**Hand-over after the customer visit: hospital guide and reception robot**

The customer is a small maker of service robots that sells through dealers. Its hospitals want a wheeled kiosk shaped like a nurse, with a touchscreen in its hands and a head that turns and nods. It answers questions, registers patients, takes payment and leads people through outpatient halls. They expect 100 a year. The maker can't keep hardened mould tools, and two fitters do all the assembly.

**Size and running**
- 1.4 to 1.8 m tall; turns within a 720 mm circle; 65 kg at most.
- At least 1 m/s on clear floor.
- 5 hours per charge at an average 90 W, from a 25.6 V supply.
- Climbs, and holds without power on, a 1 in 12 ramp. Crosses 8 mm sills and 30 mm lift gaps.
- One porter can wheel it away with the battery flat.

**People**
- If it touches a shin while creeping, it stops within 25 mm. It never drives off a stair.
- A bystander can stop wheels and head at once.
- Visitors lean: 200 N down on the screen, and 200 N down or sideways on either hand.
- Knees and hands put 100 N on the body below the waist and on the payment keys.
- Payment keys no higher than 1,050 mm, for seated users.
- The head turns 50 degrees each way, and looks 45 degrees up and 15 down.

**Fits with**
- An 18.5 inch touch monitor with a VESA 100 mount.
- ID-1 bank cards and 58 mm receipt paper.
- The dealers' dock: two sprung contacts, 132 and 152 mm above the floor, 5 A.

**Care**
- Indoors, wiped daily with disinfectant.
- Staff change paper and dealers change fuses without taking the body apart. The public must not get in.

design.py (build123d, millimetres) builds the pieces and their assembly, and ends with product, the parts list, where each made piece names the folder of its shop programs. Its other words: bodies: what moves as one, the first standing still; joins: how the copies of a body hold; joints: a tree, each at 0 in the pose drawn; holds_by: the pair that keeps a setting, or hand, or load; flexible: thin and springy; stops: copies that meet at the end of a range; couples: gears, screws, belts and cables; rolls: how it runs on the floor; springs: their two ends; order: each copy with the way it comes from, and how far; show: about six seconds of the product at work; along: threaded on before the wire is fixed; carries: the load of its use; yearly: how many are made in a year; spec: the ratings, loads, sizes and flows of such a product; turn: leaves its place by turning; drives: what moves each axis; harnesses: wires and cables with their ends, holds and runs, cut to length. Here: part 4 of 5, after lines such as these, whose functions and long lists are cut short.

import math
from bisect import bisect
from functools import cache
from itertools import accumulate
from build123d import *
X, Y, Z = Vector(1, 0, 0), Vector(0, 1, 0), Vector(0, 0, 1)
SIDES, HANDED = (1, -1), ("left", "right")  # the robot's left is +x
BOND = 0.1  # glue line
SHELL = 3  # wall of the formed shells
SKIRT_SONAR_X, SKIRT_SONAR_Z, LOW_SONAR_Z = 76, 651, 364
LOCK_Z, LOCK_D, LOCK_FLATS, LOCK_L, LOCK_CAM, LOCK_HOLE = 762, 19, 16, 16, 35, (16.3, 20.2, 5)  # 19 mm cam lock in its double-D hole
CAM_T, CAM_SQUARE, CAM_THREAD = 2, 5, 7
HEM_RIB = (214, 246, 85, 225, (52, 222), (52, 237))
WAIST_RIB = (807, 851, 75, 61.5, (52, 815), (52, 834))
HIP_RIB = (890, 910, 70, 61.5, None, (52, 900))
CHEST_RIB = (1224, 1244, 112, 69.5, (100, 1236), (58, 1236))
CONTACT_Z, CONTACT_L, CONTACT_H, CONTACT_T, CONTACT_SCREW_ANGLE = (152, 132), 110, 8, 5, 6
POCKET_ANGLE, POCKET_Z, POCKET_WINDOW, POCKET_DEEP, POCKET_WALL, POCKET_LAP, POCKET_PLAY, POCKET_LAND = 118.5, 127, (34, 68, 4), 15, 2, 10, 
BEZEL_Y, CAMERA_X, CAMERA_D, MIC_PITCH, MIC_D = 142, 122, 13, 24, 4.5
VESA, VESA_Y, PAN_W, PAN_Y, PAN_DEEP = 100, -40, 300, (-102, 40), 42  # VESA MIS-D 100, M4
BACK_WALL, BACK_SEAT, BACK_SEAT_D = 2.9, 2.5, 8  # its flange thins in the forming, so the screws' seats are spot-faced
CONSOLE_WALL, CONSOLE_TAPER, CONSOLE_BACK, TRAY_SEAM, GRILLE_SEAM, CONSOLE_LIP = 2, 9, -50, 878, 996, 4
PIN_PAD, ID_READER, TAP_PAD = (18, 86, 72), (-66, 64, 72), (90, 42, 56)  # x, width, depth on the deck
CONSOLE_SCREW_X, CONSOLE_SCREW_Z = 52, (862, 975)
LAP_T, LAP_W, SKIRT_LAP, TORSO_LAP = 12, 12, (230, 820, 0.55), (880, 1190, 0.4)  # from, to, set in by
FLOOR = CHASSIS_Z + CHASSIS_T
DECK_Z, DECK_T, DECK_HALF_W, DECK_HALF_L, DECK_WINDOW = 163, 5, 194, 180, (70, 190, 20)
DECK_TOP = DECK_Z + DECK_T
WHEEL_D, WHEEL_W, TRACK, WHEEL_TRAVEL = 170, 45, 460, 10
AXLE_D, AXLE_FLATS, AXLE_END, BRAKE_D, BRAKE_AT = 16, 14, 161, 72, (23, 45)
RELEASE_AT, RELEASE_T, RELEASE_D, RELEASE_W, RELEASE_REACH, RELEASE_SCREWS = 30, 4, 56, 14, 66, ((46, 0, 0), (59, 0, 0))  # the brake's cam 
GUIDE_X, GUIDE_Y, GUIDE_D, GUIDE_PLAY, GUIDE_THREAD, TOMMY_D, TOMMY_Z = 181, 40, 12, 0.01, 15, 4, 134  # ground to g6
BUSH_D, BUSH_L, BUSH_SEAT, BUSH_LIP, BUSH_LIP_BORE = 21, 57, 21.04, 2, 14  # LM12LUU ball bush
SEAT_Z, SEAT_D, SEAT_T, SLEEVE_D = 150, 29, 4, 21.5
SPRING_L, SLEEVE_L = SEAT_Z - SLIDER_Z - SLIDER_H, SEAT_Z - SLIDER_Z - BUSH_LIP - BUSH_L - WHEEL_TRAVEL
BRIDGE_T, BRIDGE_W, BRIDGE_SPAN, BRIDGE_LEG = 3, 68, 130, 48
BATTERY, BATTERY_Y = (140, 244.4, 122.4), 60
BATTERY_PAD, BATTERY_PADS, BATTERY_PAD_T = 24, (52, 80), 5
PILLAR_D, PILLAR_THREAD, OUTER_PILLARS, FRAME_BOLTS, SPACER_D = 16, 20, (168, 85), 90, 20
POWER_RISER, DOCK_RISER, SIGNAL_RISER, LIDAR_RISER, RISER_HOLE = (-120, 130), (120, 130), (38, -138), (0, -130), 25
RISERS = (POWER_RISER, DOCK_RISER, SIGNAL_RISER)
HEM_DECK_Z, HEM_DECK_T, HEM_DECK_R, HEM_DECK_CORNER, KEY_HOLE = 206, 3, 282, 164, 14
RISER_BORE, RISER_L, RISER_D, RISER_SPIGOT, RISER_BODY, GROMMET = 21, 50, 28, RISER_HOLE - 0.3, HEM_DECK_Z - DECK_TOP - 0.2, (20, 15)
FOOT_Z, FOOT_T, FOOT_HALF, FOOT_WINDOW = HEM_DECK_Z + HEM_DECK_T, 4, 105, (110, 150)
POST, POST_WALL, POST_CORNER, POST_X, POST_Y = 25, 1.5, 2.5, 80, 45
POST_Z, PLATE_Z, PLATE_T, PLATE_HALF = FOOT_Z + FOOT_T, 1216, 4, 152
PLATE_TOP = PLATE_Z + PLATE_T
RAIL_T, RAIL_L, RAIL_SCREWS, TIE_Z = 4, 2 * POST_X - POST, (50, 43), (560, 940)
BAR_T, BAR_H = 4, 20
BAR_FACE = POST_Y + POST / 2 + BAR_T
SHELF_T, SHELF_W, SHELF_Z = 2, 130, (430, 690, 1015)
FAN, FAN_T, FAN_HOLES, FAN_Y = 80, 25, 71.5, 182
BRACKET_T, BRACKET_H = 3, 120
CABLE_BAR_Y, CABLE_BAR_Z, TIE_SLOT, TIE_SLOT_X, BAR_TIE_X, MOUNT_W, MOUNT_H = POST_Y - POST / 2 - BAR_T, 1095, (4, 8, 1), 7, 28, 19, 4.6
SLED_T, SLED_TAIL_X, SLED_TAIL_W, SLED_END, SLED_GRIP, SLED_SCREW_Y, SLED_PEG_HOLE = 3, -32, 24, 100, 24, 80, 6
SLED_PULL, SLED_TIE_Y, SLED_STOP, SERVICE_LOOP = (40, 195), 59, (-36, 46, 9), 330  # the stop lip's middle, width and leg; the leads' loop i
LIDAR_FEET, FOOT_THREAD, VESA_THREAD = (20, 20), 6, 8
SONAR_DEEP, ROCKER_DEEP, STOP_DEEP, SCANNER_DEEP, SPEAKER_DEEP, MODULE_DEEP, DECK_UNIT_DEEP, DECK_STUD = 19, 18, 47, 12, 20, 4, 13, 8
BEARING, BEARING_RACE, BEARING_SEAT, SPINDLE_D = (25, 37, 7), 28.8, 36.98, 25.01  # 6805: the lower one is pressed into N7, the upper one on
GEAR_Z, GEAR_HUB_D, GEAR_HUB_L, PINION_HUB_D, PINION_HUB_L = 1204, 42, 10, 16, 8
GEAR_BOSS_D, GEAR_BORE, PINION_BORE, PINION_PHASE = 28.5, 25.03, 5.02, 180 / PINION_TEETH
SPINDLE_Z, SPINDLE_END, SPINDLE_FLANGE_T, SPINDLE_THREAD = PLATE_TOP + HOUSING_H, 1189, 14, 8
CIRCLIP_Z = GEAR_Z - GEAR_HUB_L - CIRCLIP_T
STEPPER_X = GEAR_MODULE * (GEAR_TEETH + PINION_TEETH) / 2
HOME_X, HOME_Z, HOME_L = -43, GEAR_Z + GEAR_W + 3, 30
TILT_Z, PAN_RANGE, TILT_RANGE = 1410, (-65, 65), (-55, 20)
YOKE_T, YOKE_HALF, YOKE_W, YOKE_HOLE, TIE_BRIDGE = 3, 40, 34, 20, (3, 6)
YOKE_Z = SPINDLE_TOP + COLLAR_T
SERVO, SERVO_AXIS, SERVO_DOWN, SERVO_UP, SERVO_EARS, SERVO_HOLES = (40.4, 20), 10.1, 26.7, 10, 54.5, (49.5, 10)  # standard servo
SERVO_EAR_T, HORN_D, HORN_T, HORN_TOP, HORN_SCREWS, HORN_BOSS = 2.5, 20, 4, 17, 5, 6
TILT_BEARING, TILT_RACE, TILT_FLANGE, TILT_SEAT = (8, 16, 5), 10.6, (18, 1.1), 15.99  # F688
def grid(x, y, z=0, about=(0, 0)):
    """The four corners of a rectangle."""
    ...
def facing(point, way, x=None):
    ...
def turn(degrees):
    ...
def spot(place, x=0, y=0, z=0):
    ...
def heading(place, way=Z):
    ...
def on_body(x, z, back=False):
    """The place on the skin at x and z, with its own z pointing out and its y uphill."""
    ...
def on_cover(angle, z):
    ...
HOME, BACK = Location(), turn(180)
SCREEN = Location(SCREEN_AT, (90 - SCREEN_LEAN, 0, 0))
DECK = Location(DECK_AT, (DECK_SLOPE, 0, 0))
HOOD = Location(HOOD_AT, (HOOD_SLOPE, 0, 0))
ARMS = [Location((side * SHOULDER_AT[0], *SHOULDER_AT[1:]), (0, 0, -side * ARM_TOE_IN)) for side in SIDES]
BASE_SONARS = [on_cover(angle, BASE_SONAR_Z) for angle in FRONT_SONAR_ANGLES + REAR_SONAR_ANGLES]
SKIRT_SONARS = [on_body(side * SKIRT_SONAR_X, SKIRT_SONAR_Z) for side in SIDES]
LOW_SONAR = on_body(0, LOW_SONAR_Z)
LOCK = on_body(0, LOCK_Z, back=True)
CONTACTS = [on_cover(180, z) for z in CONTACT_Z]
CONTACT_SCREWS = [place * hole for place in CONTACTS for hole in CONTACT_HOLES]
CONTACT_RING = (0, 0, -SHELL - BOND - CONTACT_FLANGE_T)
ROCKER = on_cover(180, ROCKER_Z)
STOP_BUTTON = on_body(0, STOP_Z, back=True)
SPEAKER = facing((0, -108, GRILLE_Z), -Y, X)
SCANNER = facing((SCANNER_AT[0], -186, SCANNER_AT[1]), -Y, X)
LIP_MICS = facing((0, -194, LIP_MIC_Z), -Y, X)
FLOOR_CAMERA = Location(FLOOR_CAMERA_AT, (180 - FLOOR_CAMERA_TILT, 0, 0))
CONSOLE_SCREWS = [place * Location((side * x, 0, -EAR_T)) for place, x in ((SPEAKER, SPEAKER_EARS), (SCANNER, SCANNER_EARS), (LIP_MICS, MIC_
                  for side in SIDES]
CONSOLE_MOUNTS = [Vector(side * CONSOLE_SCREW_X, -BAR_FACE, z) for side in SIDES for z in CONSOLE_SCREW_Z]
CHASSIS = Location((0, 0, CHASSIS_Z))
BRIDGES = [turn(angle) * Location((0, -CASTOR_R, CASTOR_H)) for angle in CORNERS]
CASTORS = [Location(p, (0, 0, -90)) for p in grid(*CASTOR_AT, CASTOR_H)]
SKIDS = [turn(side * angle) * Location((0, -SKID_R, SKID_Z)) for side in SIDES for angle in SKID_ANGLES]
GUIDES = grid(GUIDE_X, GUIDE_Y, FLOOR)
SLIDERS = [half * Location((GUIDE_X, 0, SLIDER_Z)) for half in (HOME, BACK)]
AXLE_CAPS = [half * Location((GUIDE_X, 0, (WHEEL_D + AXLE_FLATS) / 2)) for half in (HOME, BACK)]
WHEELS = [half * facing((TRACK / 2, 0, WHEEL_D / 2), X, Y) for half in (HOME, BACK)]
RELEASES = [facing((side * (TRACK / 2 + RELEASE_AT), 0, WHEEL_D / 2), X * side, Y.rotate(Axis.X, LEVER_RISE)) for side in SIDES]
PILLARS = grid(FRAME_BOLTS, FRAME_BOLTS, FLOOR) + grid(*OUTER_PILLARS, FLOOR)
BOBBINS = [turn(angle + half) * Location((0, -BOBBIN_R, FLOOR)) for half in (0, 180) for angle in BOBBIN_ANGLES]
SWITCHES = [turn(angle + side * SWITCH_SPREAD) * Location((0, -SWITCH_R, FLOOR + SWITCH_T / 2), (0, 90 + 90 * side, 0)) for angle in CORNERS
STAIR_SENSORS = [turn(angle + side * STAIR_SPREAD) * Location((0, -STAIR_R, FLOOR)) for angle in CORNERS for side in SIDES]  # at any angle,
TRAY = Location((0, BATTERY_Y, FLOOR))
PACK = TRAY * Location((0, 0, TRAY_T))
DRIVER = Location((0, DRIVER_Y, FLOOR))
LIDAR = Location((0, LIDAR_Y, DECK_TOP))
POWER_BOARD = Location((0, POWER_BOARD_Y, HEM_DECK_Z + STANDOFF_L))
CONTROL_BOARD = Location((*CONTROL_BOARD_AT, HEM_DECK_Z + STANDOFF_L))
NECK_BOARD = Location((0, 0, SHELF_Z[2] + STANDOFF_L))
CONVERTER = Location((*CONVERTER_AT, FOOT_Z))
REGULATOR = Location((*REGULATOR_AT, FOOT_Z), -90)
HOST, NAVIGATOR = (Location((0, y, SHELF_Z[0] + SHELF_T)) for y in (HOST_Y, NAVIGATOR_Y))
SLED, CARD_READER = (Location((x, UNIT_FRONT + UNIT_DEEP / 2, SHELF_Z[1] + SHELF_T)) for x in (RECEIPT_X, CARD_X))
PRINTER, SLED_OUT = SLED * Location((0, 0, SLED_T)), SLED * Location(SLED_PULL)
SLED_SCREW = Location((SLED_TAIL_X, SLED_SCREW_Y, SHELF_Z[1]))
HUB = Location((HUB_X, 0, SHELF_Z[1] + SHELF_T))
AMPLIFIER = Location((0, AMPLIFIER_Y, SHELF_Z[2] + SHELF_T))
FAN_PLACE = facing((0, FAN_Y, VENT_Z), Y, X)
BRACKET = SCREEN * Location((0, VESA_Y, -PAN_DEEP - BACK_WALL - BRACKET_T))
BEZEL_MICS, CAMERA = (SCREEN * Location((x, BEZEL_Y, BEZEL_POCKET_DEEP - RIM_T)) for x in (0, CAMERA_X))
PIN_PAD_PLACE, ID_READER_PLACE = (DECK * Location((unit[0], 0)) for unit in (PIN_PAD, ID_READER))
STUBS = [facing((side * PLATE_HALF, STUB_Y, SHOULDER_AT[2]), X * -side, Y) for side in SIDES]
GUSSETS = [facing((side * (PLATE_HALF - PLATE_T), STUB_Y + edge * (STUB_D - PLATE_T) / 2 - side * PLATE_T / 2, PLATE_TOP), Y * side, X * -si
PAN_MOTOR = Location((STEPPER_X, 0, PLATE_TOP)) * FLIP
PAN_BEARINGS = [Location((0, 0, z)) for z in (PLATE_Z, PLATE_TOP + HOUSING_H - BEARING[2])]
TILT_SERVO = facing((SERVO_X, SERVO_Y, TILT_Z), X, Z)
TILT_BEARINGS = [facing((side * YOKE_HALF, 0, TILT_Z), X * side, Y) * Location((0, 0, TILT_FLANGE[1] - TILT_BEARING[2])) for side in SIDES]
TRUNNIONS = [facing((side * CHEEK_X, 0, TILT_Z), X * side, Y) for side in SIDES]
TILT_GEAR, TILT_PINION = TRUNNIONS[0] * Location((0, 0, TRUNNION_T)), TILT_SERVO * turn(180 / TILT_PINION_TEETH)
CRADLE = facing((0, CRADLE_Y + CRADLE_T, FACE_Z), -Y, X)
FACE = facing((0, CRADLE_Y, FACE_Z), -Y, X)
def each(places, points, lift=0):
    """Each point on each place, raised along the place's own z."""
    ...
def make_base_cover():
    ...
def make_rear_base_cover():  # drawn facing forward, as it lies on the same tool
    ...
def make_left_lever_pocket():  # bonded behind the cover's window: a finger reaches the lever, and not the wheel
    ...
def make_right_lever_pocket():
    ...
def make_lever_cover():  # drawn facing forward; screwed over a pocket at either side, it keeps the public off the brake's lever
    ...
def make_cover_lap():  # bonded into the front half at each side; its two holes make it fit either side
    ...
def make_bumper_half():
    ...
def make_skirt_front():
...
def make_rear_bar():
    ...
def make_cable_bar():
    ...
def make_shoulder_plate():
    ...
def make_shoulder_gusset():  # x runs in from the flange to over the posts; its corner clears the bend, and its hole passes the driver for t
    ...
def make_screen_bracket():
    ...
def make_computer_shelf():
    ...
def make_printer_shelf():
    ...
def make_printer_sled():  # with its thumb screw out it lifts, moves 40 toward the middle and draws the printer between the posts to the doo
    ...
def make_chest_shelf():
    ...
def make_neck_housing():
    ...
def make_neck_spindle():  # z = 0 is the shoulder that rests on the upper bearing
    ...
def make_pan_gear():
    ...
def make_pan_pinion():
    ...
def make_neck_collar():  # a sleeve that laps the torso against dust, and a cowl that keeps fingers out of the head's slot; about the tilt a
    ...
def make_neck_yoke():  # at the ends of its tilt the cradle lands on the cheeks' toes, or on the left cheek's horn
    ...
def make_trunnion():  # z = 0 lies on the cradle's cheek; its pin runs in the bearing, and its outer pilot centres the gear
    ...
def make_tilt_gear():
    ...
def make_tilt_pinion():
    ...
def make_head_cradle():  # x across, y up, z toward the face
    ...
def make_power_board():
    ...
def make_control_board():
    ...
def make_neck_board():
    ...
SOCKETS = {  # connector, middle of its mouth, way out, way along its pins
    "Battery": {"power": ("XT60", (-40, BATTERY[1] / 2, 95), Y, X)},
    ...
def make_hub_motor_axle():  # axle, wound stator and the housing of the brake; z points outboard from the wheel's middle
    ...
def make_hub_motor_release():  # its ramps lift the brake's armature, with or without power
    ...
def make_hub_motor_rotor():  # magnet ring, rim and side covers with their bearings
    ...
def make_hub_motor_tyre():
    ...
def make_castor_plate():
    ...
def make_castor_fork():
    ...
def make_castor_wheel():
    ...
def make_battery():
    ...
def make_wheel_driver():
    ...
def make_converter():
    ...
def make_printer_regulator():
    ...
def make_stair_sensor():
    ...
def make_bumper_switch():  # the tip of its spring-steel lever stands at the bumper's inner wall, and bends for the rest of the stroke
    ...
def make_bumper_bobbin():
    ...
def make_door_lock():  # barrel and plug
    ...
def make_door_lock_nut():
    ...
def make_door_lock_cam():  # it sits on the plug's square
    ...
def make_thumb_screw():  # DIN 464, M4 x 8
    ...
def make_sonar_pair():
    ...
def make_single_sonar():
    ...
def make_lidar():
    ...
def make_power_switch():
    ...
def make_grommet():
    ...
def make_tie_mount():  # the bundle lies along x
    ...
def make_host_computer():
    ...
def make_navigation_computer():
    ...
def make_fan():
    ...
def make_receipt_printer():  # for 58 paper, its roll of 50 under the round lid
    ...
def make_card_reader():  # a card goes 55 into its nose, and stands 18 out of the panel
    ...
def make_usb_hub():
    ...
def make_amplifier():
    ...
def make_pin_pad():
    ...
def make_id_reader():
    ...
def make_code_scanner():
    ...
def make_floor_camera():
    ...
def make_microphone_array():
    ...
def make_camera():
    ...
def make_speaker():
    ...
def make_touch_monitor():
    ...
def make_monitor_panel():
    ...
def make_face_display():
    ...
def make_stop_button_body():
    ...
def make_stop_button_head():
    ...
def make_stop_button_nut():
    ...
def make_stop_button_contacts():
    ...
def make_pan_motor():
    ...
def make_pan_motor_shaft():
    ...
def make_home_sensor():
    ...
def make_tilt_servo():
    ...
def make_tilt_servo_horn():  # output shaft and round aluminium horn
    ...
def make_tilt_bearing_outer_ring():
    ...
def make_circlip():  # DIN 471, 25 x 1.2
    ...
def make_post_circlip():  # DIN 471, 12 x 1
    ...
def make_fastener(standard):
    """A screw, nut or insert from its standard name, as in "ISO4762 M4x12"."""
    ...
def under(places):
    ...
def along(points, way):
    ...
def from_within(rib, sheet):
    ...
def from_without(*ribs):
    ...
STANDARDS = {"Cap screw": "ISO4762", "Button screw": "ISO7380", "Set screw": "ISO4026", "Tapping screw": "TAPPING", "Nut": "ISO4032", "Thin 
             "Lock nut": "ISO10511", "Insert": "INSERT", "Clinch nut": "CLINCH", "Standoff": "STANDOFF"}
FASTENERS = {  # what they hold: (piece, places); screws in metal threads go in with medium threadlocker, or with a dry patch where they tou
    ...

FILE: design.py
    "hem inserts": ("Insert M4x8", from_within(HEM_RIB, 0)),
    "waist inserts": ("Insert M4x8", from_within(WAIST_RIB, 0)),
    "chest inserts": ("Insert M4x8", from_within(CHEST_RIB, 0)),
    "tray inserts": ("Insert M4x8", along(CONSOLE_MOUNTS[::2], Y)),
    "console inserts": ("Insert M4x8", along(CONSOLE_MOUNTS[1::2], Y)),
    "skirt front": ("Cap screw M4x10", from_within(HEM_RIB, HEM_DECK_T) + from_within(WAIST_RIB, BAR_T)),
    "torso front": ("Cap screw M4x12", from_within(CHEST_RIB, PLATE_T)),
    "console": ("Cap screw M4x10", along([p + Y * BAR_T for p in CONSOLE_MOUNTS], Y)),
    "speaker": ("Tapping screw 2.9x9.5", under(CONSOLE_SCREWS[:2])),
    "tray units": ("Tapping screw 2.9x9.5", under(CONSOLE_SCREWS[2:])),
    "deck units": ("Nut M3", under(each([DECK], [(x + side * (w / 2 - 5), 0, 0) for x, w, _ in (PIN_PAD, ID_READER) for side in SIDES], -CONSOLE_WALL))),
    "screen back": ("Tapping screw 2.9x9.5", under(each([SCREEN], rim_screws(), -BACK_SEAT))),
    "screen": ("Cap screw M4x12", under(each([BRACKET], grid(VESA / 2, VESA / 2)))),
    "skirt back": ("Cap screw M4x10", from_without(HEM_RIB, WAIST_RIB)),
    "torso back": ("Cap screw M4x10", from_without(HIP_RIB, CHEST_RIB)),
    "lock cam": ("Button screw M4x6", under(each([LOCK], [(0, 0, -LOCK_L - CAM_T)]))),
}


def standard(piece):
    kind, _, size = piece.rpartition(" ")
    return f"{STANDARDS[kind]} {size}"


def fasteners(piece):
    return [place * make_fastener(standard(piece)) for name, places in FASTENERS.values() if name == piece for place in places]


def holding(*jobs):
    """The copies' names of the fasteners that do these jobs."""
    names, count = {}, {}
    for job, (piece, places) in FASTENERS.items():
        names[job] = [f"{piece}-{count.get(piece, 0) + k + 1}" for k in range(len(places))]
        count[piece] = count.get(piece, 0) + len(places)
    return [name for job in jobs for name in names[job]]


# ---------------------------------------------------------------- wiring
#
# Rails     PACK 25.6 V from the battery, 15 A fuse; the dock charges it at 5 A through a 7.5 A fuse and two diodes: "Rear riser" and "Rear cover"
#           DRIVE, 8 A (15 A peak), behind relays K1 and K2 in series, to the wheel driver: "Drive supply"; it charges through 10 ohm, which K3 then bridges; from it NECK, 2 A: "Body power"
#           +24V behind the main switch, 7.5 A fuse; from it CONVERTER 5 A, PRINTER 3 A and CONTROL 1 A: "Body power"
#           HEAD24, 24 V 2.5 A from PRINTER through the buck-boost regulator, the same at 20 and at 29.2 V in the pack: "Receipt printer"
#           +12V, 8 A, from the converter to both computers, monitor and USB hub: "Body power"
#           +5V, 1 A, on the control board for the sensors; +6V, 3 A, on the neck board for the servo, which is limited to 1.6 A
# Motors    hub motors with Hall sensors, encoders and brakes: wheel driver, "Left motor" and "Right motor"; without DRIVE their springs close the brakes
#           a lever at each side frees its brake by hand; its switch then opens the brake's coil, and the driver won't start
#           pan stepper and its home sensor: neck board, "Pan motor" and "Home sensor"; fan: host computer, "Fan"
#           tilt servo: neck board, "Tilt servo"; it reports angle and current, and backs off when the head meets something
# Sensors   sonars: control board, "Front cover", "Rear cover" and "Skirt sonars"; stair sensors and bumpers: control board, "Left rim" and "Right rim"; lidar: "Navigation"
#           floor camera: navigation computer, "Console"
# Speed     1.2 m/s only while floor camera and lidar show 1.2 m of clear floor (it stops in 0.7 m); else 0.2 m/s, from which bumper or stair sensor stop it in 17 mm (20 ms, 4 N m a wheel);
#           0.1 m/s (5 mm) backward, and within 150 mm of what sonars or lidar see, since that meets the cover 9 to 11 mm behind the bumper's face;
#           mapped door jambs beside its path are left out of this, for the run at a sill; creeping down a fall steeper than 1 in 30, 0.1 m/s too (9 mm on 1 in 12)
# Stop      each contact of the button carries the coil of one relay, STOP_A of K1 and STOP_B of K2, with nothing to hold it: either cuts wheels and neck within 20 ms;
#           STOP_A is also the wheel driver's wired enable, without which it blocks its bridges and drops the brakes: "Drive supply"; it restarts only on a new command
#           STOPPED tells the control board, which holds RUN_A and RUN_B low until it is reset; it raises each alone first, and BUS shows it a welded contact

SONAR_BUS, USB = ["+5V", "GND", "SONAR_A", "SONAR_B"], ["VBUS", "D-", "D+", "GND"]
PHASES, FEEDBACK = ["U", "V", "W"], ["+5V", "GND", "HU", "HV", "HW", "A", "B", "HEAT"]
PINS = {  # the nets of the boards' sockets, from pin 1 on
    "battery": ["GND", "PACK"], "charge": ["GND", "DOCK"], "switch": ["SWITCH", "+24V"], "drive": ["GND", "DRIVE"],
    "body": ["CONVERTER", "PRINTER", "NECK", "CONTROL", "CONTROL", "GND", "GND", "GND", "STOP_A", "STOP_B"], "enable": ["STOP_A", "GND"],
    "link": ["CONTROL", "GND", "RUN_A", "DOCKED", "STOPPED", "RUN_B", "BUS"], "can": ["GND", "CANH", "CANL"],
    "left rim": ["+5V", "GND", "STAIR1", "STAIR2", "STAIR3", "STAIR4", "BUMP1", "BUMP2"], "right rim": ["+5V", "GND", "STAIR5", "STAIR6", "STAIR7", "STAIR8", "BUMP3", "BUMP4"],
    "neck supply": ["NECK", "GND"], "neck bus": ["GND", "NECK_A", "NECK_B"], "stepper": ["1B", "1A", "2A", "2B"], "home": ["+6V", "GND", "HOME"],
    "servo": ["GND", "+6V", "TILT"],
}
LIVE = {"PACK", "DOCK", "SWITCH", "+24V", "DRIVE", "CONVERTER", "PRINTER", "HEAD24", "NECK", "CONTROL", "+12V", "+6V", "+5V", "VBUS"}
SIGNAL_COLOURS = ("blue", "white", "green", "yellow", "orange", "violet", "grey", "brown")
CAMERA_TIES, PRINTER_TIES = (510, 620, 735), (340, 475, 600)
POWER_TIES, HEAD_TIES, SCREEN_TIES = (290, 390, 510, 645, 750, 870, 980, 1060), (285, 400, 535, 655, 770, 875, 980), (585, 730, 855, 965, 1045)
CLIP_Z, CLIP_SPAN, NECK_SPAN, RIM_TIES = 155, 118, 283, (148, 130)


def socket(board, ref, **more):
    return {"board": f"{board} board-1", "ref": ref, **more}


def wire_end(copy, place, by, at, out, row=X, **more):
    return {"on": copy, "by": by, "at": spot(place, *at), "out": heading(place, out), "row": heading(place, row), **more}


def plug(copy, place, name="signal", **more):
    return wire_end(copy, place, *SOCKETS[copy.rpartition("-")[0]][name], **more)


def tie(copy, at, way):
    return {"tie": copy, "at": at, "along": way}


MOUNTS = []  # each tie mount's host and place


def mounted(host, at, out, way, bundle=2):
    """A hold on a tie mount that is stuck to the host at this point."""
    MOUNTS.append((host, facing(at, out, way)))
    return tie(f"Tie mount-{len(MOUNTS)}", Vector(at) + out * (MOUNT_H + bundle / 2 + 0.3), way)


def on_floor(x, y, way, bundle):
    return mounted("Chassis plate-1", (x, y, FLOOR), Z, way, bundle)


def under_deck(x, y, way, bundle):
    return mounted("Base deck-1", (x, y, DECK_Z), -Z, way, bundle)


def on_hem(x, y, way, bundle):
    return {**mounted("Hem deck-1", (x, y, FOOT_Z), Z, way, bundle), "after": "@hem deck"}


def down(riser, x=0, y=0):
    """The way down through a riser, off its axis by x and y."""
    return [[riser[0] + x, riser[1] + y, z] for z in (FOOT_Z + 6, DECK_Z - 3)]


def inline(by, at, out, other):
    return {"by": by, "at": at, "out": out.normalized(), "row": out.normalized().cross(Z), "mates": other}


def on_shell(host, seat, way):
    return mounted(host, spot(seat, z=-SHELL - 2 * BOND), -heading(seat), heading(seat, way), 2.6)


def on_post(post, z, way, bundle=2.6):
    return mounted(f"Frame post-{post}", (POST_X * SIDES[post > 2], -POST_Y - POST / 2, z), -Y, way, bundle)


def on_bracket(side, bundle):
    return mounted("Screen bracket-1", (side * (RAIL_L / 2 - BRACKET_T), -52, 1125), X * -side, -Y, bundle)


def post_ties(post, y, heights, off):
    return {f"t{k}": tie(f"Frame post-{post}", [(POST_X + POST / 2 + off) * SIDES[post > 2], y, z], Z) for k, z in enumerate(heights, 1)}


def neck_ties(x):
    """Between these two a lead twists along the pan axis."""
    return {"bar": tie("Cable bar-1", [x, CABLE_BAR_Y - 2, CABLE_BAR_Z], Z), "yoke": {**tie("Neck yoke-1", [x, TIE_BRIDGE[0] - 2, YOKE_Z + YOKE_T - 1], Z), "after": "Neck yoke-1"}}


def up_the_post(heights):
    return ["t1", *(item for k in range(1, len(heights)) for item in (heights[k] - heights[k - 1], f"t{k + 1}"))]


def colour(net, k=0):
    return "black" if net == "GND" else "red" if net in LIVE else SIGNAL_COLOURS[k]


def wires(nets, a, b, size, amps=0.1, pins_a=None, pins_b=None):
    pins = range(1, len(nets) + 1)
    return [[net, f"{a}.{p}", f"{b}.{q}", f"{size} {colour(net, k)}", amps] for k, (net, p, q) in enumerate(zip(nets, pins_a or pins, pins_b or pins))]


def cable(kind, d, a, b, nets=(), amps=0.1, first=1):
    cores = {"cores": [[net, str(first + k), str(k + 1), colour(net, k), amps] for k, net in enumerate(nets)]} if nets else {"amps": amps}
    return {"kind": kind, "d": d, "from": a, "to": b, **cores}


def covered(cover, *runs):
    return [{"via": run, "cover": cover} for run in runs]


def harness(name, after, ends, holds, runs, leads=(), cables=()):
    return {"name": name, "after": after, "ends": ends, "holds": holds, "runs": runs, "wires": list(leads), "cables": list(cables)}


def motor_harness(k, hand, side):
    ends = {"motor": wire_end(f"Hub motor axle-{k}", WHEELS[k - 1], "lead", (0, 0, AXLE_END - TRACK / 2), -Z),
            **{name: plug("Wheel driver-1", DRIVER, f"{hand} {name}") for name in ("phases", "encoder", "brake")}}
    return harness(f"{hand.title()} motor", "Pillar-8", ends, {"t": on_floor(side * 125, -72, -Y, 11.4)},
                   [["motor", 120, "t"], ["t", 102, "phases"], ["t", 90, "encoder"], ["t", 75, "brake"]], [],
                   [cable("3x1.5 robot cable", 7, "motor", "phases", PHASES, 7), cable("8x0.08 screened robot cable", 4.4, "motor", "encoder", FEEDBACK, first=4),
                    cable("2x0.14 robot cable", 3, "motor", "brake", ["BRAKE+", "BRAKE-"], 0.3, 12)])


def rim_harness(k, hand, side):
    """One side's stair sensors and bumper switches; the two switches of a corner lie in series."""
    x, y = side * RIM_TIES[0], RIM_TIES[1]
    ends = {"board": socket("Control", f"J{2 + k}", after="@hem deck", keyed="a red housing on the left, a white one on the right")}
    holds = {"top": on_hem(90, -138 + 11 * side, -X, 3.2), **{name: under_deck(x, at, Y, 3.2) for name, at in (("rear", y), ("middle", 0), ("front", -y))}}
    to_top, to_front = ((130, 245), (165, 325))[k - 1]
    runs = [["board", to_top, "top"], *covered("braid", ["top", to_front, *down(SIGNAL_RISER, 3 * side, 3 * side), [side * 100, -128, 140], "front"]), ["front", y, "middle", y, "rear"]]
    leads = []
    for j, corner in enumerate(("rear", "front")):
        n, castor, floor = 2 * k - 1 + j, f"{corner} castor", f"{corner} floor"
        bridge, stairs, switches = BRIDGES[n - 1], *([f"{corner} {kind} {m}" for m in (0, 1)] for kind in ("stair", "switch"))
        holds[castor] = mounted(f"Castor bridge-{n}", spot(bridge, z=BRIDGE_T), Z, heading(bridge, -Y), 3)
        holds[floor] = on_floor(side * 212, SIDES[j] * 106, X, 2)  # it keeps the outer switch's lead off the tyre
        runs.append([corner, (97, 107)[j], castor])
        for m, way in enumerate(SIDES):
            unit = 2 * n - 1 + m
            ends[stairs[m]] = plug(f"Stair sensor-{unit}", STAIR_SENSORS[unit - 1], keyed="a label with the sensor's number")
            ends[switches[m]] = wire_end(f"Bumper switch-{unit}", SWITCHES[unit - 1], "solder", (0, 8, 0), Y, pitch=10)
            edge = spot(bridge, way * 78, 8, 2)
            to_switch = [200, edge] if way * side == SIDES[j] else [180, edge, [side * 196, SIDES[j] * 110, 62], floor, 42]
            runs += [[castor, 138, spot(bridge, way * 70, -12, 4), stairs[m]], [castor, *to_switch, switches[m]]]
            leads += wires([f"STAIR{unit}"], "board", stairs[m], "AWG28", pins_a=[3 + 2 * j + m], pins_b=[3])
        loop = ((f"BUMP{n}", f"board.{7 + j}", f"{switches[0]}.1"), (f"LOOP{n}", f"{switches[0]}.2", f"{switches[1]}.1"), ("GND", f"{switches[1]}.2", f"{stairs[1]}.2"))
        leads += wires(["+5V", "GND"], "board", stairs[0], "AWG28") + wires(["+5V", "GND"], *stairs, "AWG28") + [[*wire, f"AWG28 {colour(wire[0], 3)}", 0.1] for wire in loop]
    return harness(f"{hand.title()} rim", "@base deck", ends, holds, runs, leads)


def sonar_chain(*units):
    return [wire for a, b in zip(units, units[1:]) for wire in wires(SONAR_BUS, a, b, "AWG28")]


def front_cover_harnesses():
    """The cover's own leads, and those that stay in the robot; they part at a plug pair."""
    at, out = [55, -205, 132], Vector(1, -2)
    ends = {"pair": inline("JST SM 4", at, out, "Front riser.pair"), **{f"s{k}": plug(f"Sonar pair-{k}", BASE_SONARS[k - 1]) for k in (1, 2, 3)}}
    holds = {f"c{k}": on_shell("Base cover-1", on_cover(angle, CLIP_Z), X) for k, angle in enumerate((-34, -11, 11, 34), 1)}
    runs = covered("twisted", ["pair", 80, "fork"], ["fork", 60, "c3", 80, "s2", 80, "c2", CLIP_SPAN + 2, "c1", 80, "s1"], ["fork", 75, "c4", 80, "s3"])
    return [harness("Front riser", "@hem deck", {"board": socket("Control", "J2"), "pair": inline("JST SM 4", at, -out, "Front cover.pair")}, {"top": on_hem(85, -171, -X, 2.6)},
                    covered("twisted", ["board", 110, "top", 215, *down(SIGNAL_RISER, 4, -4), "pair"]), sonar_chain("board", "pair")),
            harness("Front cover", "@base cover", ends, {**holds, "fork": {"at": [100, -262, 148], "along": -Y}}, runs, sonar_chain("s1", "s2", "pair", "s3"))]


def rear_cover_harnesses():
    at, out = [70, 232, 138], Vector(-2, 1)
    ends = {"pair": inline("Mini-Fit 2x4", at, out, "Rear riser.pair"), "switch": wire_end("Power switch-1", ROCKER, "spade 4.8", (0, 0, -ROCKER_DEEP), -Z, Y, pitch=7),
            **{name: wire_end(f"Contact bush-{3 * k + 1}", CONTACT_SCREWS[3 * k], "ring M3", CONTACT_RING, X * -SIDES[k], -Z) for k, name in enumerate(("plus", "minus"))},
            **{f"s{k}": plug(f"Sonar pair-{k}", BASE_SONARS[k - 1]) for k in (4, 5)}}
    holds = {f"c{k}": on_shell("Rear base cover-1", on_cover(angle, CLIP_Z), X) for k, angle in enumerate((146, 164, -164, -146), 1)}
    runs = [["pair", 85, "fork", 60, "plus"], ["fork", 60, "minus"], ["fork", 55, "switch"], *covered("twisted", ["fork", 95, "c2", 95, "c1", 80, "s4"], ["fork", 95, "c3", 95, "c4", 80, "s5"])]
    sonars = (5, 6, 7, 8)
    return [harness("Rear riser", "@hem deck",
                    {"dock": socket("Power", "J2"), "switch": socket("Power", "J3"), "sonars": socket("Control", "J9"), "pair": inline("Mini-Fit 2x4", at, -out, "Rear cover.pair")},
                    {"fork": {"at": [*DOCK_RISER, 235], "along": -Z}, "t1": on_hem(125, -15, Y, 2.6), "t2": on_hem(125, 70, Y, 2.6), "low": under_deck(110, 169, Y, 6)},
                    [["dock", 140, "fork"], ["switch", 160, "fork"], *covered("twisted", ["sonars", 120, [112, -70, 240], "t1", 85, "t2", 70, "fork"]), ["fork", 125, *down(DOCK_RISER), "low", 90, "pair"]],
                    [*wires(PINS["charge"], "dock", "pair", "AWG18", 5), *wires(PINS["switch"], "switch", "pair", "AWG18", 6, pins_b=(3, 4)), *wires(SONAR_BUS, "sonars", "pair", "AWG26", pins_b=sonars)]),
            harness("Rear cover", "@rear cover", ends, {**holds, "fork": {"at": [0, 255, 140], "along": -X}}, runs,
                    [*wires(["GND"], "pair", "minus", "AWG18", 5), *wires(["DOCK"], "pair", "plus", "AWG18", 5, [2]), *wires(PINS["switch"], "pair", "switch", "AWG18", 6, (3, 4)),
                     *[wire for unit in ("s4", "s5") for wire in wires(SONAR_BUS, "pair", unit, "AWG28", pins_a=sonars)]])]


def skirt_sonar_harness():
    ends = {"board": socket("Control", "J6"), "s1": plug("Single sonar-1", LOW_SONAR), **{f"s{k}": plug(f"Sonar pair-{k + 4}", place) for k, place in enumerate(SKIRT_SONARS, 2)}}
    seats = ((140, 275, -X), (45, 320, -X), (10, 430, Y), (60, 570, Y), (0, SKIRT_SONAR_Z, -X))
    holds = {f"c{k}": on_shell("Skirt front-1", on_body(x, z), way) for k, (x, z, way) in enumerate(seats, 1)}
    runs = covered("twisted", ["board", 170, "c1", 115, spot(on_body(92, 297), z=-20), "c2", 75, "s1", 80, "c3", 165, spot(on_body(35, 500), z=-25), "c4", 105, "s2", 90, "c5", 90, "s3"])
    return harness("Skirt sonars", "@skirt front", ends, holds, runs, sonar_chain("board", "s1", "s2", "s3"))


HARNESSES = [
    harness("Battery lead", "@hem deck", {"pack": plug("Battery-1", PACK, "power", after="@battery"), "board": socket("Power", "J1")}, {"t": on_hem(-115, 185, -Y, 8)},
            [["board", 220, [-20, 185, 275], [-90, 205, 250], "t", 285, *down(POWER_RISER, 0, 4), [-110, 185, 132], [-70, 222, 132], "pack"]], wires(PINS["battery"], "pack", "board", "2.5 mm2 silicone", 13)),
    harness("Drive supply", "Pillar-8",
            {"board": socket("Power", "J4", after="@hem deck", keyed="male, where the battery's is female"), "driver": plug("Wheel driver-1", DRIVER, "supply"),
             "stop": socket("Power", "J7", after="@hem deck"), "enable": plug("Wheel driver-1", DRIVER, "enable")},
            {"t1": on_floor(-108, 55, -Y, 8), "t2": on_floor(-92, -35, -Y, 8)},
            [["board", 280, *down(POWER_RISER, 0, -4), [-115, 100, 90], "t1", 95, "t2", 130, [-68, -85, 85], "driver"],
             *covered("twisted", ["stop", 280, *down(POWER_RISER, 7), [-106, 110, 85], "t1"], ["t2", 165, [-76, -85, 90], [-62, -130, 98], "enable"])],
            wires(PINS["drive"], "board", "driver", "2.5 mm2 silicone", 8) + wires(PINS["enable"], "stop", "enable", "AWG26")),
    *[motor_harness(k, hand, side) for k, (hand, side) in enumerate(zip(HANDED, SIDES), 1)],
    *[rim_harness(k, hand, side) for k, (hand, side) in enumerate(zip(HANDED, SIDES), 1)],
    harness("Drive bus", "@base deck", {"board": socket("Control", "J8", after="@hem deck"), "driver": plug("Wheel driver-1", DRIVER, "can")}, {"top": on_hem(135, -125, -X, 2.6)},
            covered("twisted", ["board", 125, "top", 280, [70, -115, 238], *down(SIGNAL_RISER, -4, 4), "driver"]), wires(PINS["can"], "board", "driver", "AWG26")),
    harness("Board link", "@hem deck", {"control": socket("Control", "J1"), "power": socket("Power", "J6")}, {"t1": on_hem(150, 5, Y, 3.5), "t2": on_hem(150, 85, Y, 3.5)},
            [["control", 65, "t1", 80, "t2", 165, [130, 160, 245], "power"]], wires(PINS["link"], "control", "power", "AWG26", 0.3)),
    *front_cover_harnesses(),
    *rear_cover_harnesses(),
    harness("Body power", "@chest shelf",
            {"board": socket("Power", "J5"), "in": plug("Converter-1", CONVERTER, "in"), "out": plug("Converter-1", CONVERTER, "out"),
             "host": plug("Host computer-1", HOST, "power"), "navigator": plug("Navigation computer-1", NAVIGATOR, "power"), "hub": plug("USB hub-1", HUB, "power"),
             "printer": plug("Printer regulator-1", REGULATOR, "in", keyed="a black housing, where the converter's is white"), "neck": socket("Neck", "J1"),
             "monitor": plug("Touch monitor-1", SCREEN, "power", after="@face"), "stop": wire_end("Stop button contacts-1", STOP_BUTTON, "ferrule", (0, 0, -STOP_DEEP), -Z, Y, pitch=8)},
            {**post_ties(3, POST_Y, POWER_TIES, 5), "side": mounted("Frame post-4", (-POST_X - POST / 2, -POST_Y, 445), -X, -Y, 4.8), "bracket": on_bracket(-1, 4.8),
             "shelf": mounted("Printer shelf-1", (0, 0, SHELF_Z[1]), -Z, X, 4.8)},
            [*covered("braid", ["board", 215, [-75, 120, 295], [-100, 70, 255], "t1"]), up_the_post(POWER_TIES),
             ["t1", 135, [-125, 40, 320], "in"], ["t1", 165, [-125, 20, 330], "out"], ["t2", 105, [-112, 75, 440], "host"], ["t2", 120, [-105, 10, 430], "side", 60, "navigator"],
             ["t4", 140, [-75, 10, 672], "shelf", 160, [85, -12, 672], [112, -12, 690], "hub"], ["t1", 165, [-135, 62, 325], "printer"], ["t7", 145, [-92, 22, 1040], [-62, 14, 1062], "neck"],
             ["t8", 140, [-85, 10, 1105], "bracket", 80, "monitor"], ["t8", 195, [-85, 20, 1125], [-25, 22, 1135], "stop"]],
            [*wires(["CONVERTER", "GND"], "board", "in", "AWG18", 3.5, (1, 6)), *wires(["PRINTER", "GND"], "board", "printer", "AWG22", 1.5, (2, 7)),
             *wires(PINS["neck supply"], "board", "neck", "AWG22", 1, (3, 8)), *wires(["CONTROL", "STOP_A", "CONTROL", "STOP_B"], "board", "stop", "AWG22", 0.1, (4, 9, 5, 10)),
             *[wire for k, (unit, amps) in enumerate((("host", 2.5), ("navigator", 0.9), ("hub", 1.2), ("monitor", 1.7)), 1)
               for wire in wires(["+12V", "GND"], "out", unit, "AWG18", amps, (k, k + 4))]]),
    harness("Fan", "@chest shelf", {"fan": wire_end("Fan-1", FAN_PLACE, "lead", (-FAN / 2, 24, 18), -X, Z), "host": plug("Host computer-1", HOST, "fan")}, {},
            [["fan", 100, [-85, 178, 452], "host"]], wires(["+12V", "GND"], "fan", "host", "AWG26", 0.2)),
    harness("Navigation", "@chest shelf",
            {"lidar": plug("Lidar-1", LIDAR, after="Lidar-1"), "board": socket("Control", "J7"), **{name: plug("Navigation computer-1", NAVIGATOR, name) for name in ("usb1", "usb2")}},
            post_ties(2, -POST_Y, [330, 385], 4),
            [["lidar", 270, [*LIDAR_RISER, 207], [5, -120, 260], [85, -80, 290], "t1", 55, "t2", 140, [112, -100, 435], "usb1"], ["board", 160, "t1"], ["t2", 115, [110, -75, 435], "usb2"]], [],
            [cable("USB cable", 3.5, "lidar", "usb1", amps=0.4), cable("USB cable", 3.5, "board", "usb2")]),
    harness("Network", "@chest shelf", {"host": plug("Host computer-1", HOST, "network"), "navigator": plug("Navigation computer-1", NAVIGATOR, "network")}, {},
            [["host", 75, "navigator"]], [], [cable("Cat6 slim patch cable", 3.8, "host", "navigator")]),
    harness("Pan motor", "@cradle", {"motor": plug("Pan motor-1", PAN_MOTOR), "board": socket("Neck", "J3")}, {"t1": on_post(2, 1185, -Z), "t2": on_post(2, 1100, -Z)},
            covered("twisted", ["motor", 105, [72, -62, 1235], "t1", 85, "t2", 130, [72, -63, 1056], [52, -45, 1052], "board"]), wires(PINS["stepper"], "board", "motor", "AWG26", 1, pins_b=(1, 3, 4, 6))),
    harness("Home sensor", "@cradle", {"sensor": wire_end("Home sensor-1", HOME, "lead", (HOME_X, 0, HOME_Z + HOME_L), Z), "board": socket("Neck", "J4", keyed="a blue housing, its fourth way blanked")},
            {"t1": on_post(4, 1195, -Z), "t2": on_post(4, 1100, -Z)},
            [["sensor", 145, [-55, -30, 1268], [-74, -62, 1230], "t1", 95, "t2", 130, [-72, -63, 1056], [-52, -45, 1052], "board"]], [], [cable("3x0.08 cable", 2.6, "sensor", "board", PINS["home"])]),
    harness("Tilt servo", "Tilt servo-1", {"board": socket("Neck", "J5"), "servo": wire_end("Tilt servo-1", TILT_SERVO, "lead", (-SERVO_AXIS, 0, 4 - SERVO_DOWN), -X, Y)}, neck_ties(3),
            [["board", 65, "bar", NECK_SPAN, [4, 0, SPINDLE_END], "yoke", 58, [7, 16, 1390], "servo"]], [], [cable("3x0.14 robot cable", 2.6, "board", "servo", PINS["servo"], 0.8)]),
    harness("Head", "@cradle",
            {"control": socket("Control", "J5"), "bus": socket("Neck", "J2"), "host": plug("Host computer-1", HOST, "face"), "face": plug("Face display-1", FACE)},
            {**post_ties(1, POST_Y - 8, HEAD_TIES, 4), **neck_ties(0)},
            [["control", 180, "t1"], up_the_post(HEAD_TIES), ["host", 170, [122, 95, 475], [112, 42, 495], "t3"], ["t7", 140, [92, 20, 1030], [64, 14, 1062], "bus"],
             ["t7", 175, [85, 22, 1030], [35, 18, 1055], "bar", NECK_SPAN, [0, 0, SPINDLE_END], "yoke",
              230, [-4, 22, 1440], [-8, 48, 1415], [-10, 22, 1392], [-8, -8, 1415], "face"]], [],  # a loop on the side without gears takes up the tilt
            [cable("3x0.14 screened cable", 3.6, "control", "bus", PINS["neck bus"]), cable("USB cable, high-flex", 3.2, "host", "face", amps=0.6)]),
    skirt_sonar_harness(),
    harness("Console", "Left hand-1",
            {**{f"port{k}": plug("USB hub-1", HUB, f"port{k}") for k in range(3, 7)}, "scanner": plug("Code scanner-1", SCANNER, after="Code scanner-1"),
             "camera": plug("Floor camera-1", FLOOR_CAMERA, after="Floor camera-1"), "navigator": plug("Navigation computer-1", NAVIGATOR, "usb3"),
             "reader": plug("ID reader-1", ID_READER_PLACE), "microphones": plug("Microphone array-1", LIP_MICS), "keys": plug("PIN pad-1", PIN_PAD_PLACE)},
            {"b1": tie("Front bar-1", [BAR_TIE_X, -53, WAIST_RIB[4][1]], Z), "b2": tie("Front bar-2", [BAR_TIE_X, -53, CONSOLE_SCREW_Z[0]], Z), **post_ties(2, -POST_Y, CAMERA_TIES, 2)},
            [*[[f"port{k}", length, "b1"] for k, length in enumerate((95, 100, 110, 110), 3)], ["b1", CONSOLE_SCREW_Z[0] - WAIST_RIB[4][1], "b2"],
             ["b2", 100, "keys"], ["b2", 165, [15, -85, 892], "microphones"], ["b2", 155, "reader"], ["b2", 195, [-12, -78, 892], [-68, -125, 874], "scanner"],
             ["navigator", 85, "t1"], up_the_post(CAMERA_TIES), ["t3", 135, [75, -22, 775], "b1"], ["b2", 150, [50, -85, 892], "camera"]], [],
            [*[cable("USB cable", 3, f"port{k}", unit, amps=0.4) for k, unit in enumerate(("scanner", "reader", "microphones", "keys"), 3)], cable("USB cable", 3, "navigator", "camera", amps=0.5)]),
    harness("Amplifier", "@chest shelf", {"hub": plug("USB hub-1", HUB, "port7"), "unit": plug("Amplifier-1", AMPLIFIER)},
            {f"t{k}": tie(f"Rear bar-{k}", [BAR_TIE_X, BAR_FACE + 2, rib[5][1]], Z) for k, rib in enumerate((WAIST_RIB, HIP_RIB), 1)},
            [["hub", 110, "t1", HIP_RIB[5][1] - WAIST_RIB[5][1], "t2", 195, [-74, 72, 1000], "unit"]], [], [cable("USB cable", 3, "hub", "unit", amps=1)]),
    harness("Card reader", "@chest shelf", {"hub": plug("USB hub-1", HUB, "port2"), "unit": plug("Card reader-1", CARD_READER)}, {}, [["hub", 130, "unit"]], [], [cable("USB cable", 3.5, "hub", "unit")]),
    harness("Receipt printer", "@chest shelf",  # both leads are tied to the sled, and hang in one loop from the shelf's rear end
            {"supply": plug("Printer regulator-1", REGULATOR, "out"), "host": plug("Host computer-1", HOST, "printer"),
             "power": plug("Receipt printer-1", PRINTER, "power"), "unit": plug("Receipt printer-1", PRINTER)},
            {**{f"t{k}": tie("Frame post-3", [-POST_X, POST_Y + POST / 2 + 2, z], Z) for k, z in enumerate(PRINTER_TIES, 1)},
             "shelf": mounted("Printer shelf-1", (45, 115, SHELF_Z[1]), -Z, X, 6),
             "sled": {**mounted("Printer sled-1", (SLED_TAIL_X, SLED_TIE_Y, PRINTER.position.Z), Z, -X, 6), "after": "@printer"}},
            [["supply", 175, "t1"], up_the_post(PRINTER_TIES), ["t3", 185, "shelf"], ["host", 365, [-122, 118, 500], [-60, 116, 630], "shelf"],
             *covered("braid", ["shelf", SERVICE_LOOP, [115, 118, 660], [150, 98, 625], [120, 76, 675], [65, 70, 702], "sled"]),
             ["sled", 115, [-56, 30, 706], "unit"], ["sled", 125, [-60, 35, 712], "power"]],
            wires(["HEAD24", "GND"], "supply", "power", "AWG22", 1.5), [cable("USB cable", 3.5, "host", "unit")]),
    harness("Speaker", "Left hand-1", {"amplifier": plug("Amplifier-1", AMPLIFIER, "speaker"), "speaker": plug("Speaker-1", SPEAKER)},
            {"t": mounted("Chest shelf-1", (-15, -46, SHELF_Z[2] + SHELF_T), Z, -Y, 2.3)}, covered("twisted", ["amplifier", 140, [-15, 40, 1052], [-15, -25, 1042], "t", 50, "speaker"]),
            wires(["L+", "L-", "R+", "R-"], "amplifier", "speaker", "AWG26", 0.9)),
    harness("Bezel", "Camera-1", {"unit": plug("Microphone array-2", BEZEL_MICS), "monitor": plug("Touch monitor-1", SCREEN, "microphones")}, {},
            covered("twisted", ["unit", 110, spot(SCREEN, 0, 122, -17), "monitor"]), wires(USB, "unit", "monitor", "AWG28")),
    harness("Camera", "Camera-1", {"unit": plug("Camera-1", CAMERA), "monitor": plug("Touch monitor-1", SCREEN, "camera")}, {},
            covered("twisted", ["unit", 110, spot(SCREEN, CAMERA_X, 122, -17), "monitor"]), wires(USB, "unit", "monitor", "AWG28", 0.25)),
    harness("Screen", "@face",
            {**{name: plug("Host computer-1", HOST, name) for name in ("video", "usb1", "usb2")}, "hub": plug("USB hub-1", HUB),
             "picture": plug("Touch monitor-1", SCREEN, "video"), "touch": plug("Touch monitor-1", SCREEN)}, {**post_ties(1, POST_Y + 6, SCREEN_TIES, 5), "bracket": on_bracket(1, 8)},
            [["video", 165, [122, 72, 500], "t1"], ["usb1", 170, [115, 92, 500], "t1"], ["usb2", 195, [115, 125, 500], "t1"], up_the_post(SCREEN_TIES), ["t1", 150, [118, 18, 675], "hub"],
             ["t5", 160, [88, 12, 1105], "bracket", 72, "picture"], ["bracket", 95, "touch"]], [],
            [cable("HDMI cable", 4.5, "video", "picture"), cable("USB cable", 3.5, "usb1", "touch"), cable("USB cable", 3.5, "usb2", "hub")]),
]


# ---------------------------------------------------------------- assembly

def copies(piece, places):
    return [(p if isinstance(p, Location) else Location(p)) * piece for p in places]


if __name__ == "__main__":
    assembly = Compound(children=[
        CHASSIS * make_chassis_plate(),  # Chassis plate-1
        *copies(make_castor_bridge(), BRIDGES),  # Castor bridge
        *copies(make_castor_plate(), BRIDGES),  # Castor plate
        *copies(make_castor_fork(), CASTORS),  # Castor fork
        *copies(make_castor_wheel(), CASTORS),  # Castor wheel
        *copies(make_skid(), SKIDS),  # Skid
        *copies(make_guide_post(), GUIDES),  # Guide post
        *copies(make_stop_ring(), GUIDES),  # Stop ring
        *copies(make_slider(), SLIDERS),  # Slider

        *copies(ring(GUIDE_D + 0.04, BUSH_D, BUSH_L), each(SLIDERS, [(0, side * GUIDE_Y, BUSH_LIP) for side in SIDES])),  # Slider bush
        *copies(make_hub_motor_axle(), WHEELS),  # Hub motor axle
        *copies(make_hub_motor_rotor(), WHEELS),  # Hub motor rotor
        *copies(make_hub_motor_tyre(), WHEELS),  # Hub motor tyre
        *copies(make_hub_motor_release(), RELEASES),  # Hub motor release
        *copies(make_brake_lever(), each(RELEASES, [(0, 0, RELEASE_T)])),  # Brake lever
        *copies(make_axle_cap(), AXLE_CAPS),  # Axle cap
        *copies(make_wheel_spring(), grid(GUIDE_X, GUIDE_Y, SEAT_Z - SPRING_L)),  # Wheel spring
        *copies(make_spring_seat(), grid(GUIDE_X, GUIDE_Y, SEAT_Z)),  # Spring seat
        *copies(make_post_circlip(), grid(GUIDE_X, GUIDE_Y, SEAT_Z + SEAT_T)),  # Post circlip
        TRAY * make_battery_tray(),  # Battery tray-1
        PACK * make_battery(),  # Battery-1
        *copies(make_battery_pad(), grid(*BATTERY_PADS, DECK_Z - BATTERY_PAD_T, (0, BATTERY_Y))),  # Battery pad
        DRIVER * make_wheel_driver(),  # Wheel driver-1
        POWER_BOARD * make_power_board(),  # Power board-1
        *copies(make_stair_sensor(), STAIR_SENSORS),  # Stair sensor
        *copies(make_bumper_switch(), SWITCHES),  # Bumper switch
        *copies(make_bumper_bobbin(), BOBBINS),  # Bumper bobbin
        *copies(make_bumper_half(), (HOME, BACK)),  # Bumper half
        *copies(make_pillar(), PILLARS),  # Pillar
        Location((0, 0, DECK_Z)) * make_base_deck(),  # Base deck-1
        LIDAR * make_lidar(),  # Lidar-1
        *copies(make_gap_spacer(), grid(FRAME_BOLTS, FRAME_BOLTS, DECK_TOP)),  # Gap spacer
        HOME * make_base_cover(),  # Base cover-1
        BACK * make_rear_base_cover(),  # Rear base cover-1
        HOME * make_left_lever_pocket(),  # Left lever pocket-1
        HOME * make_right_lever_pocket(),  # Right lever pocket-1
        *copies(make_cover_lap(), (HOME, BACK)),  # Cover lap
        *copies(make_lever_cover(), [turn(side * POCKET_ANGLE) for side in SIDES]),  # Lever cover
        *copies(make_sonar_pair(), BASE_SONARS + SKIRT_SONARS),  # Sonar pair
        LOW_SONAR * make_single_sonar(),  # Single sonar-1
        *copies(make_charging_contact(), [p * Location((0, -CONTACT_H / 2, 0), (-90, 0, 0)) for p in CONTACTS]),  # Charging contact
        *copies(make_contact_bush(), CONTACT_SCREWS),  # Contact bush
        ROCKER * make_power_switch(),  # Power switch-1
        Location((0, 0, HEM_DECK_Z)) * make_hem_deck(),  # Hem deck-1
        *copies(make_riser_sleeve(), [(*at, DECK_TOP + RISER_BODY / 2) for at in RISERS]),  # Riser sleeve
        Location((*LIDAR_RISER, HEM_DECK_Z)) * make_grommet(),  # Grommet-1
        CONTROL_BOARD * make_control_board(),  # Control board-1
        CONVERTER * make_converter(),  # Converter-1
        REGULATOR * make_printer_regulator(),  # Printer regulator-1
        Location((0, 0, FOOT_Z)) * make_foot_plate(),  # Foot plate-1
        *copies(make_frame_post(), grid(POST_X, POST_Y, POST_Z)),  # Frame post
        *copies(make_frame_tie(), [facing((side * POST_X, POST / 2 - POST_Y, z), Y, X) for side in SIDES for z in TIE_Z]),  # Frame tie
        *copies(make_shelf_rail(), [half * facing((0, -POST_Y - POST / 2, z), -X, Y) for half in (HOME, BACK) for z in SHELF_Z]),  # Shelf rail
        *copies(make_front_bar(), [facing((0, BAR_T - BAR_FACE, z), -Y, X) for z in (WAIST_RIB[4][1], *CONSOLE_SCREW_Z)]),  # Front bar
        *copies(make_rear_bar(), [facing((0, BAR_FACE - BAR_T, rib[5][1]), Y, X) for rib in (WAIST_RIB, HIP_RIB)]),  # Rear bar
        facing((0, CABLE_BAR_Y, CABLE_BAR_Z), Y, X) * make_cable_bar(),  # Cable bar-1
        BRACKET * make_screen_bracket(),  # Screen bracket-1
        Location((0, 0, PLATE_Z)) * make_shoulder_plate(),  # Shoulder plate-1
        *copies(make_shoulder_gusset(), GUSSETS),  # Shoulder gusset
        Location((0, 0, SHELF_Z[0])) * make_computer_shelf(),  # Computer shelf-1
        HOST * make_host_computer(),  # Host computer-1
        NAVIGATOR * make_navigation_computer(),  # Navigation computer-1
        FAN_PLACE * make_fan(),  # Fan-1
        Location((0, 0, SHELF_Z[1])) * make_printer_shelf(),  # Printer shelf-1
        PRINTER * make_receipt_printer(),  # Receipt printer-1
        SLED * make_printer_sled(),  # Printer sled-1
        SLED_SCREW * Location((0, 0, SHELF_T + SLED_T)) * make_thumb_screw(),  # Thumb screw-1
        CARD_READER * make_card_reader(),  # Card reader-1
        HUB * make_usb_hub(),  # USB hub-1
        Location((0, 0, SHELF_Z[2])) * make_chest_shelf(),  # Chest shelf-1
        NECK_BOARD * make_neck_board(),  # Neck board-1
        AMPLIFIER * make_amplifier(),  # Amplifier-1
        HOME * make_skirt_front(),  # Skirt front-1
        BACK * make_skirt_back(),  # Skirt back-1
        *copies(make_hem_rib(), (HOME, BACK)),  # Hem rib
        *copies(make_waist_rib(), (HOME, BACK)),  # Waist rib
        *copies(make_skirt_lap_strip(), [half * facing((0, LAP_T / 2, 0), -Y, X) for half in (HOME, BACK)]),  # Skirt lap strip
        HOME * make_slot_panel(),  # Slot panel-1
        BACK * make_service_door(),  # Service door-1
        BACK * make_lower_door_ledge(),  # Lower door ledge-1
        BACK * make_upper_door_ledge(),  # Upper door ledge-1
        BACK * make_door_hook(),  # Door hook-1
        LOCK * make_door_lock(),  # Door lock-1
        LOCK * make_door_lock_nut(),  # Door lock nut-1
        LOCK * make_door_lock_cam(),  # Door lock cam-1
        HOME * make_torso_front(),  # Torso front-1
        BACK * make_torso_back(),  # Torso back-1
        BACK * make_hip_rib(),  # Hip rib-1
        *copies(make_chest_rib(), (HOME, BACK)),  # Chest rib
        *copies(make_torso_lap_strip(), [half * facing((0, LAP_T / 2, 0), -Y, X) for half in (HOME, BACK)]),  # Torso lap strip
        STOP_BUTTON * make_stop_button_body(),  # Stop button body-1
        STOP_BUTTON * make_stop_button_head(),  # Stop button head-1
        STOP_BUTTON * Location((0, 0, -SHELL - 6.03)) * make_stop_button_nut(),  # Stop button nut-1
        STOP_BUTTON * make_stop_button_contacts(),  # Stop button contacts-1
        HOME * make_console(),  # Console-1
        HOME * make_speaker_cover(),  # Speaker cover-1
        HOME * make_console_tray(),  # Console tray-1
        HOOD * make_privacy_hood(),  # Privacy hood-1
        PIN_PAD_PLACE * make_pin_pad(),  # PIN pad-1
        ID_READER_PLACE * make_id_reader(),  # ID reader-1
        SCANNER * make_code_scanner(),  # Code scanner-1
        FLOOR_CAMERA * make_floor_camera(),  # Floor camera-1
        *copies(make_microphone_array(), (LIP_MICS, BEZEL_MICS)),  # Microphone array
        SPEAKER * make_speaker(),  # Speaker-1
        SCREEN * make_screen_rim(),  # Screen rim-1
        SCREEN * make_screen_back(),  # Screen back-1
        SCREEN * make_touch_monitor(),  # Touch monitor-1
        SCREEN * make_monitor_panel(),  # Monitor panel-1
        CAMERA * make_camera(),  # Camera-1
        *copies(make_arm_flange(), under(STUBS)),  # Arm flange
        HOME * make_left_arm_tube(),  # Left arm tube-1
        HOME * make_right_arm_tube(),  # Right arm tube-1
        *copies(make_arm_rib(), ARMS),  # Arm rib
        ARMS[0] * make_left_shoulder_block(),  # Left shoulder block-1
        ARMS[0] * make_left_arm_inner(),  # Left arm inner-1
        ARMS[0] * make_left_arm_outer(),  # Left arm outer-1
        ARMS[0] * make_left_hand(),  # Left hand-1
        ARMS[1] * make_right_shoulder_block(),  # Right shoulder block-1
        ARMS[1] * make_right_arm_inner(),  # Right arm inner-1
        ARMS[1] * make_right_arm_outer(),  # Right arm outer-1
        ARMS[1] * make_right_hand(),  # Right hand-1
        Location((0, 0, PLATE_TOP)) * make_neck_housing(),  # Neck housing-1
        *copies(ring(BEARING[0], BEARING_RACE, BEARING[2]), PAN_BEARINGS),  # Neck bearing inner ring
        *copies(ring(BEARING_RACE + 0.4, *BEARING[1:]), PAN_BEARINGS),  # Neck bearing outer ring
        Location((0, 0, SPINDLE_Z)) * make_neck_spindle(),  # Neck spindle-1
        Location((0, 0, GEAR_Z)) * make_pan_gear(),  # Pan gear-1
        Location((0, 0, CIRCLIP_Z)) * make_circlip(),  # Circlip-1
        PAN_MOTOR * make_pan_motor(),  # Pan motor-1
        PAN_MOTOR * make_pan_motor_shaft(),  # Pan motor shaft-1
        Location((STEPPER_X, 0, GEAR_Z), (0, 0, PINION_PHASE)) * make_pan_pinion(),  # Pan pinion-1
        Location((HOME_X, 0, HOME_Z)) * make_home_sensor(),  # Home sensor-1
        Location((0, 0, TILT_Z)) * make_neck_collar(),  # Neck collar-1
        Location((0, 0, YOKE_Z)) * make_neck_yoke(),  # Neck yoke-1
        *copies(ring(TILT_BEARING[0], TILT_RACE, TILT_BEARING[2]), TILT_BEARINGS),  # Tilt bearing inner ring
        *copies(make_tilt_bearing_outer_ring(), TILT_BEARINGS),  # Tilt bearing outer ring
        TILT_SERVO * make_tilt_servo(),  # Tilt servo-1
        TILT_PINION * make_tilt_servo_horn(),  # Tilt servo horn-1
        TILT_PINION * Location((0, 0, HORN_TOP)) * make_tilt_pinion(),  # Tilt pinion-1
        TILT_GEAR * make_tilt_gear(),  # Tilt gear-1
        *copies(make_trunnion(), TRUNNIONS),  # Trunnion
        CRADLE * make_head_cradle(),  # Head cradle-1
        FACE * make_face_display(),  # Face display-1
        HOME * make_face_frame(),  # Face frame-1
        HOME * make_visor(),  # Visor-1
        HOME * make_head_back(),  # Head back-1
        HOME * make_head_rib(),  # Head rib-1
        *copies(make_tie_mount(), [place for _, place in MOUNTS]),  # Tie mount
        *fasteners("Button screw M3x10"),  # Button screw M3x10
        *fasteners("Button screw M3x16"),  # Button screw M3x16
        *fasteners("Button screw M3x6"),  # Button screw M3x6
        *fasteners("Button screw M3x8"),  # Button screw M3x8
        *fasteners("Button screw M4x10"),  # Button screw M4x10
        *fasteners("Button screw M4x6"),  # Button screw M4x6
        *fasteners("Button screw M4x8"),  # Button screw M4x8
        *fasteners("Button screw M6x10"),  # Button screw M6x10
        *fasteners("Button screw M6x16"),  # Button screw M6x16
        *fasteners("Button screw M8x20"),  # Button screw M8x20
        *fasteners("Cap screw M3x20"),  # Cap screw M3x20
        *fasteners("Cap screw M3x8"),  # Cap screw M3x8
        *fasteners("Cap screw M4x10"),  # Cap screw M4x10
        *fasteners("Cap screw M4x12"),  # Cap screw M4x12
        *fasteners("Cap screw M4x30"),  # Cap screw M4x30
        *fasteners("Cap screw M4x6"),  # Cap screw M4x6
        *fasteners("Cap screw M5x12"),  # Cap screw M5x12
        *fasteners("Cap screw M5x16"),  # Cap screw M5x16
        *fasteners("Cap screw M5x20"),  # Cap screw M5x20
        *fasteners("Cap screw M8x65"),  # Cap screw M8x65
        *fasteners("Clinch nut M3"),  # Clinch nut M3
        *fasteners("Clinch nut M4"),  # Clinch nut M4
        *fasteners("Insert M4x8"),  # Insert M4x8
        *fasteners("Lock nut M3"),  # Lock nut M3
        *fasteners("Lock nut M6"),  # Lock nut M6
        *fasteners("Nut M3"),  # Nut M3
        *fasteners("Set screw M3x6"),  # Set screw M3x6
        *fasteners("Set screw M4x8"),  # Set screw M4x8
        *fasteners("Standoff M3x12"),  # Standoff M3x12
        *fasteners("Tapping screw 2.9x9.5"),  # Tapping screw 2.9x9.5
        *fasteners("Thin nut M8x1"),  # Thin nut M8x1
    ])


# ---------------------------------------------------------------- product

WHITE, TEAL, BLACK = "#f3f2ee paint", "#1c9ea6 paint", "black paint"
STEEL, SHEET_STEEL, ALUMINIUM, SHEET_ALUMINIUM = "mild steel S235", "steel DC01", "aluminium 6061-T6", "aluminium 5052-H32"
UP, DOWN, FRONT, REAR, LEFT, RIGHT = Z, -Z, -Y, Y, X, -X


def made(material, finish, *names):
    return {name: {"folder": name.lower().replace(" ", "_"), "material": material, "finish": finish} for name in names}


def bought(what, grams, finish="black plastic", material="ABS", threads=()):
    return {"bought": what, "grams": grams, "finish": finish, "material": material, "threads": list(threads)}


def threads(d, pitch, starts, way, length, male=False):
    return [{"male": male, "d": d, "pitch": pitch, "from": Vector(p), "to": Vector(p) + way * length} for p in starts]


def foot_threads(half):
    return threads(3, 0.5, grid(*half), Z, FOOT_THREAD)
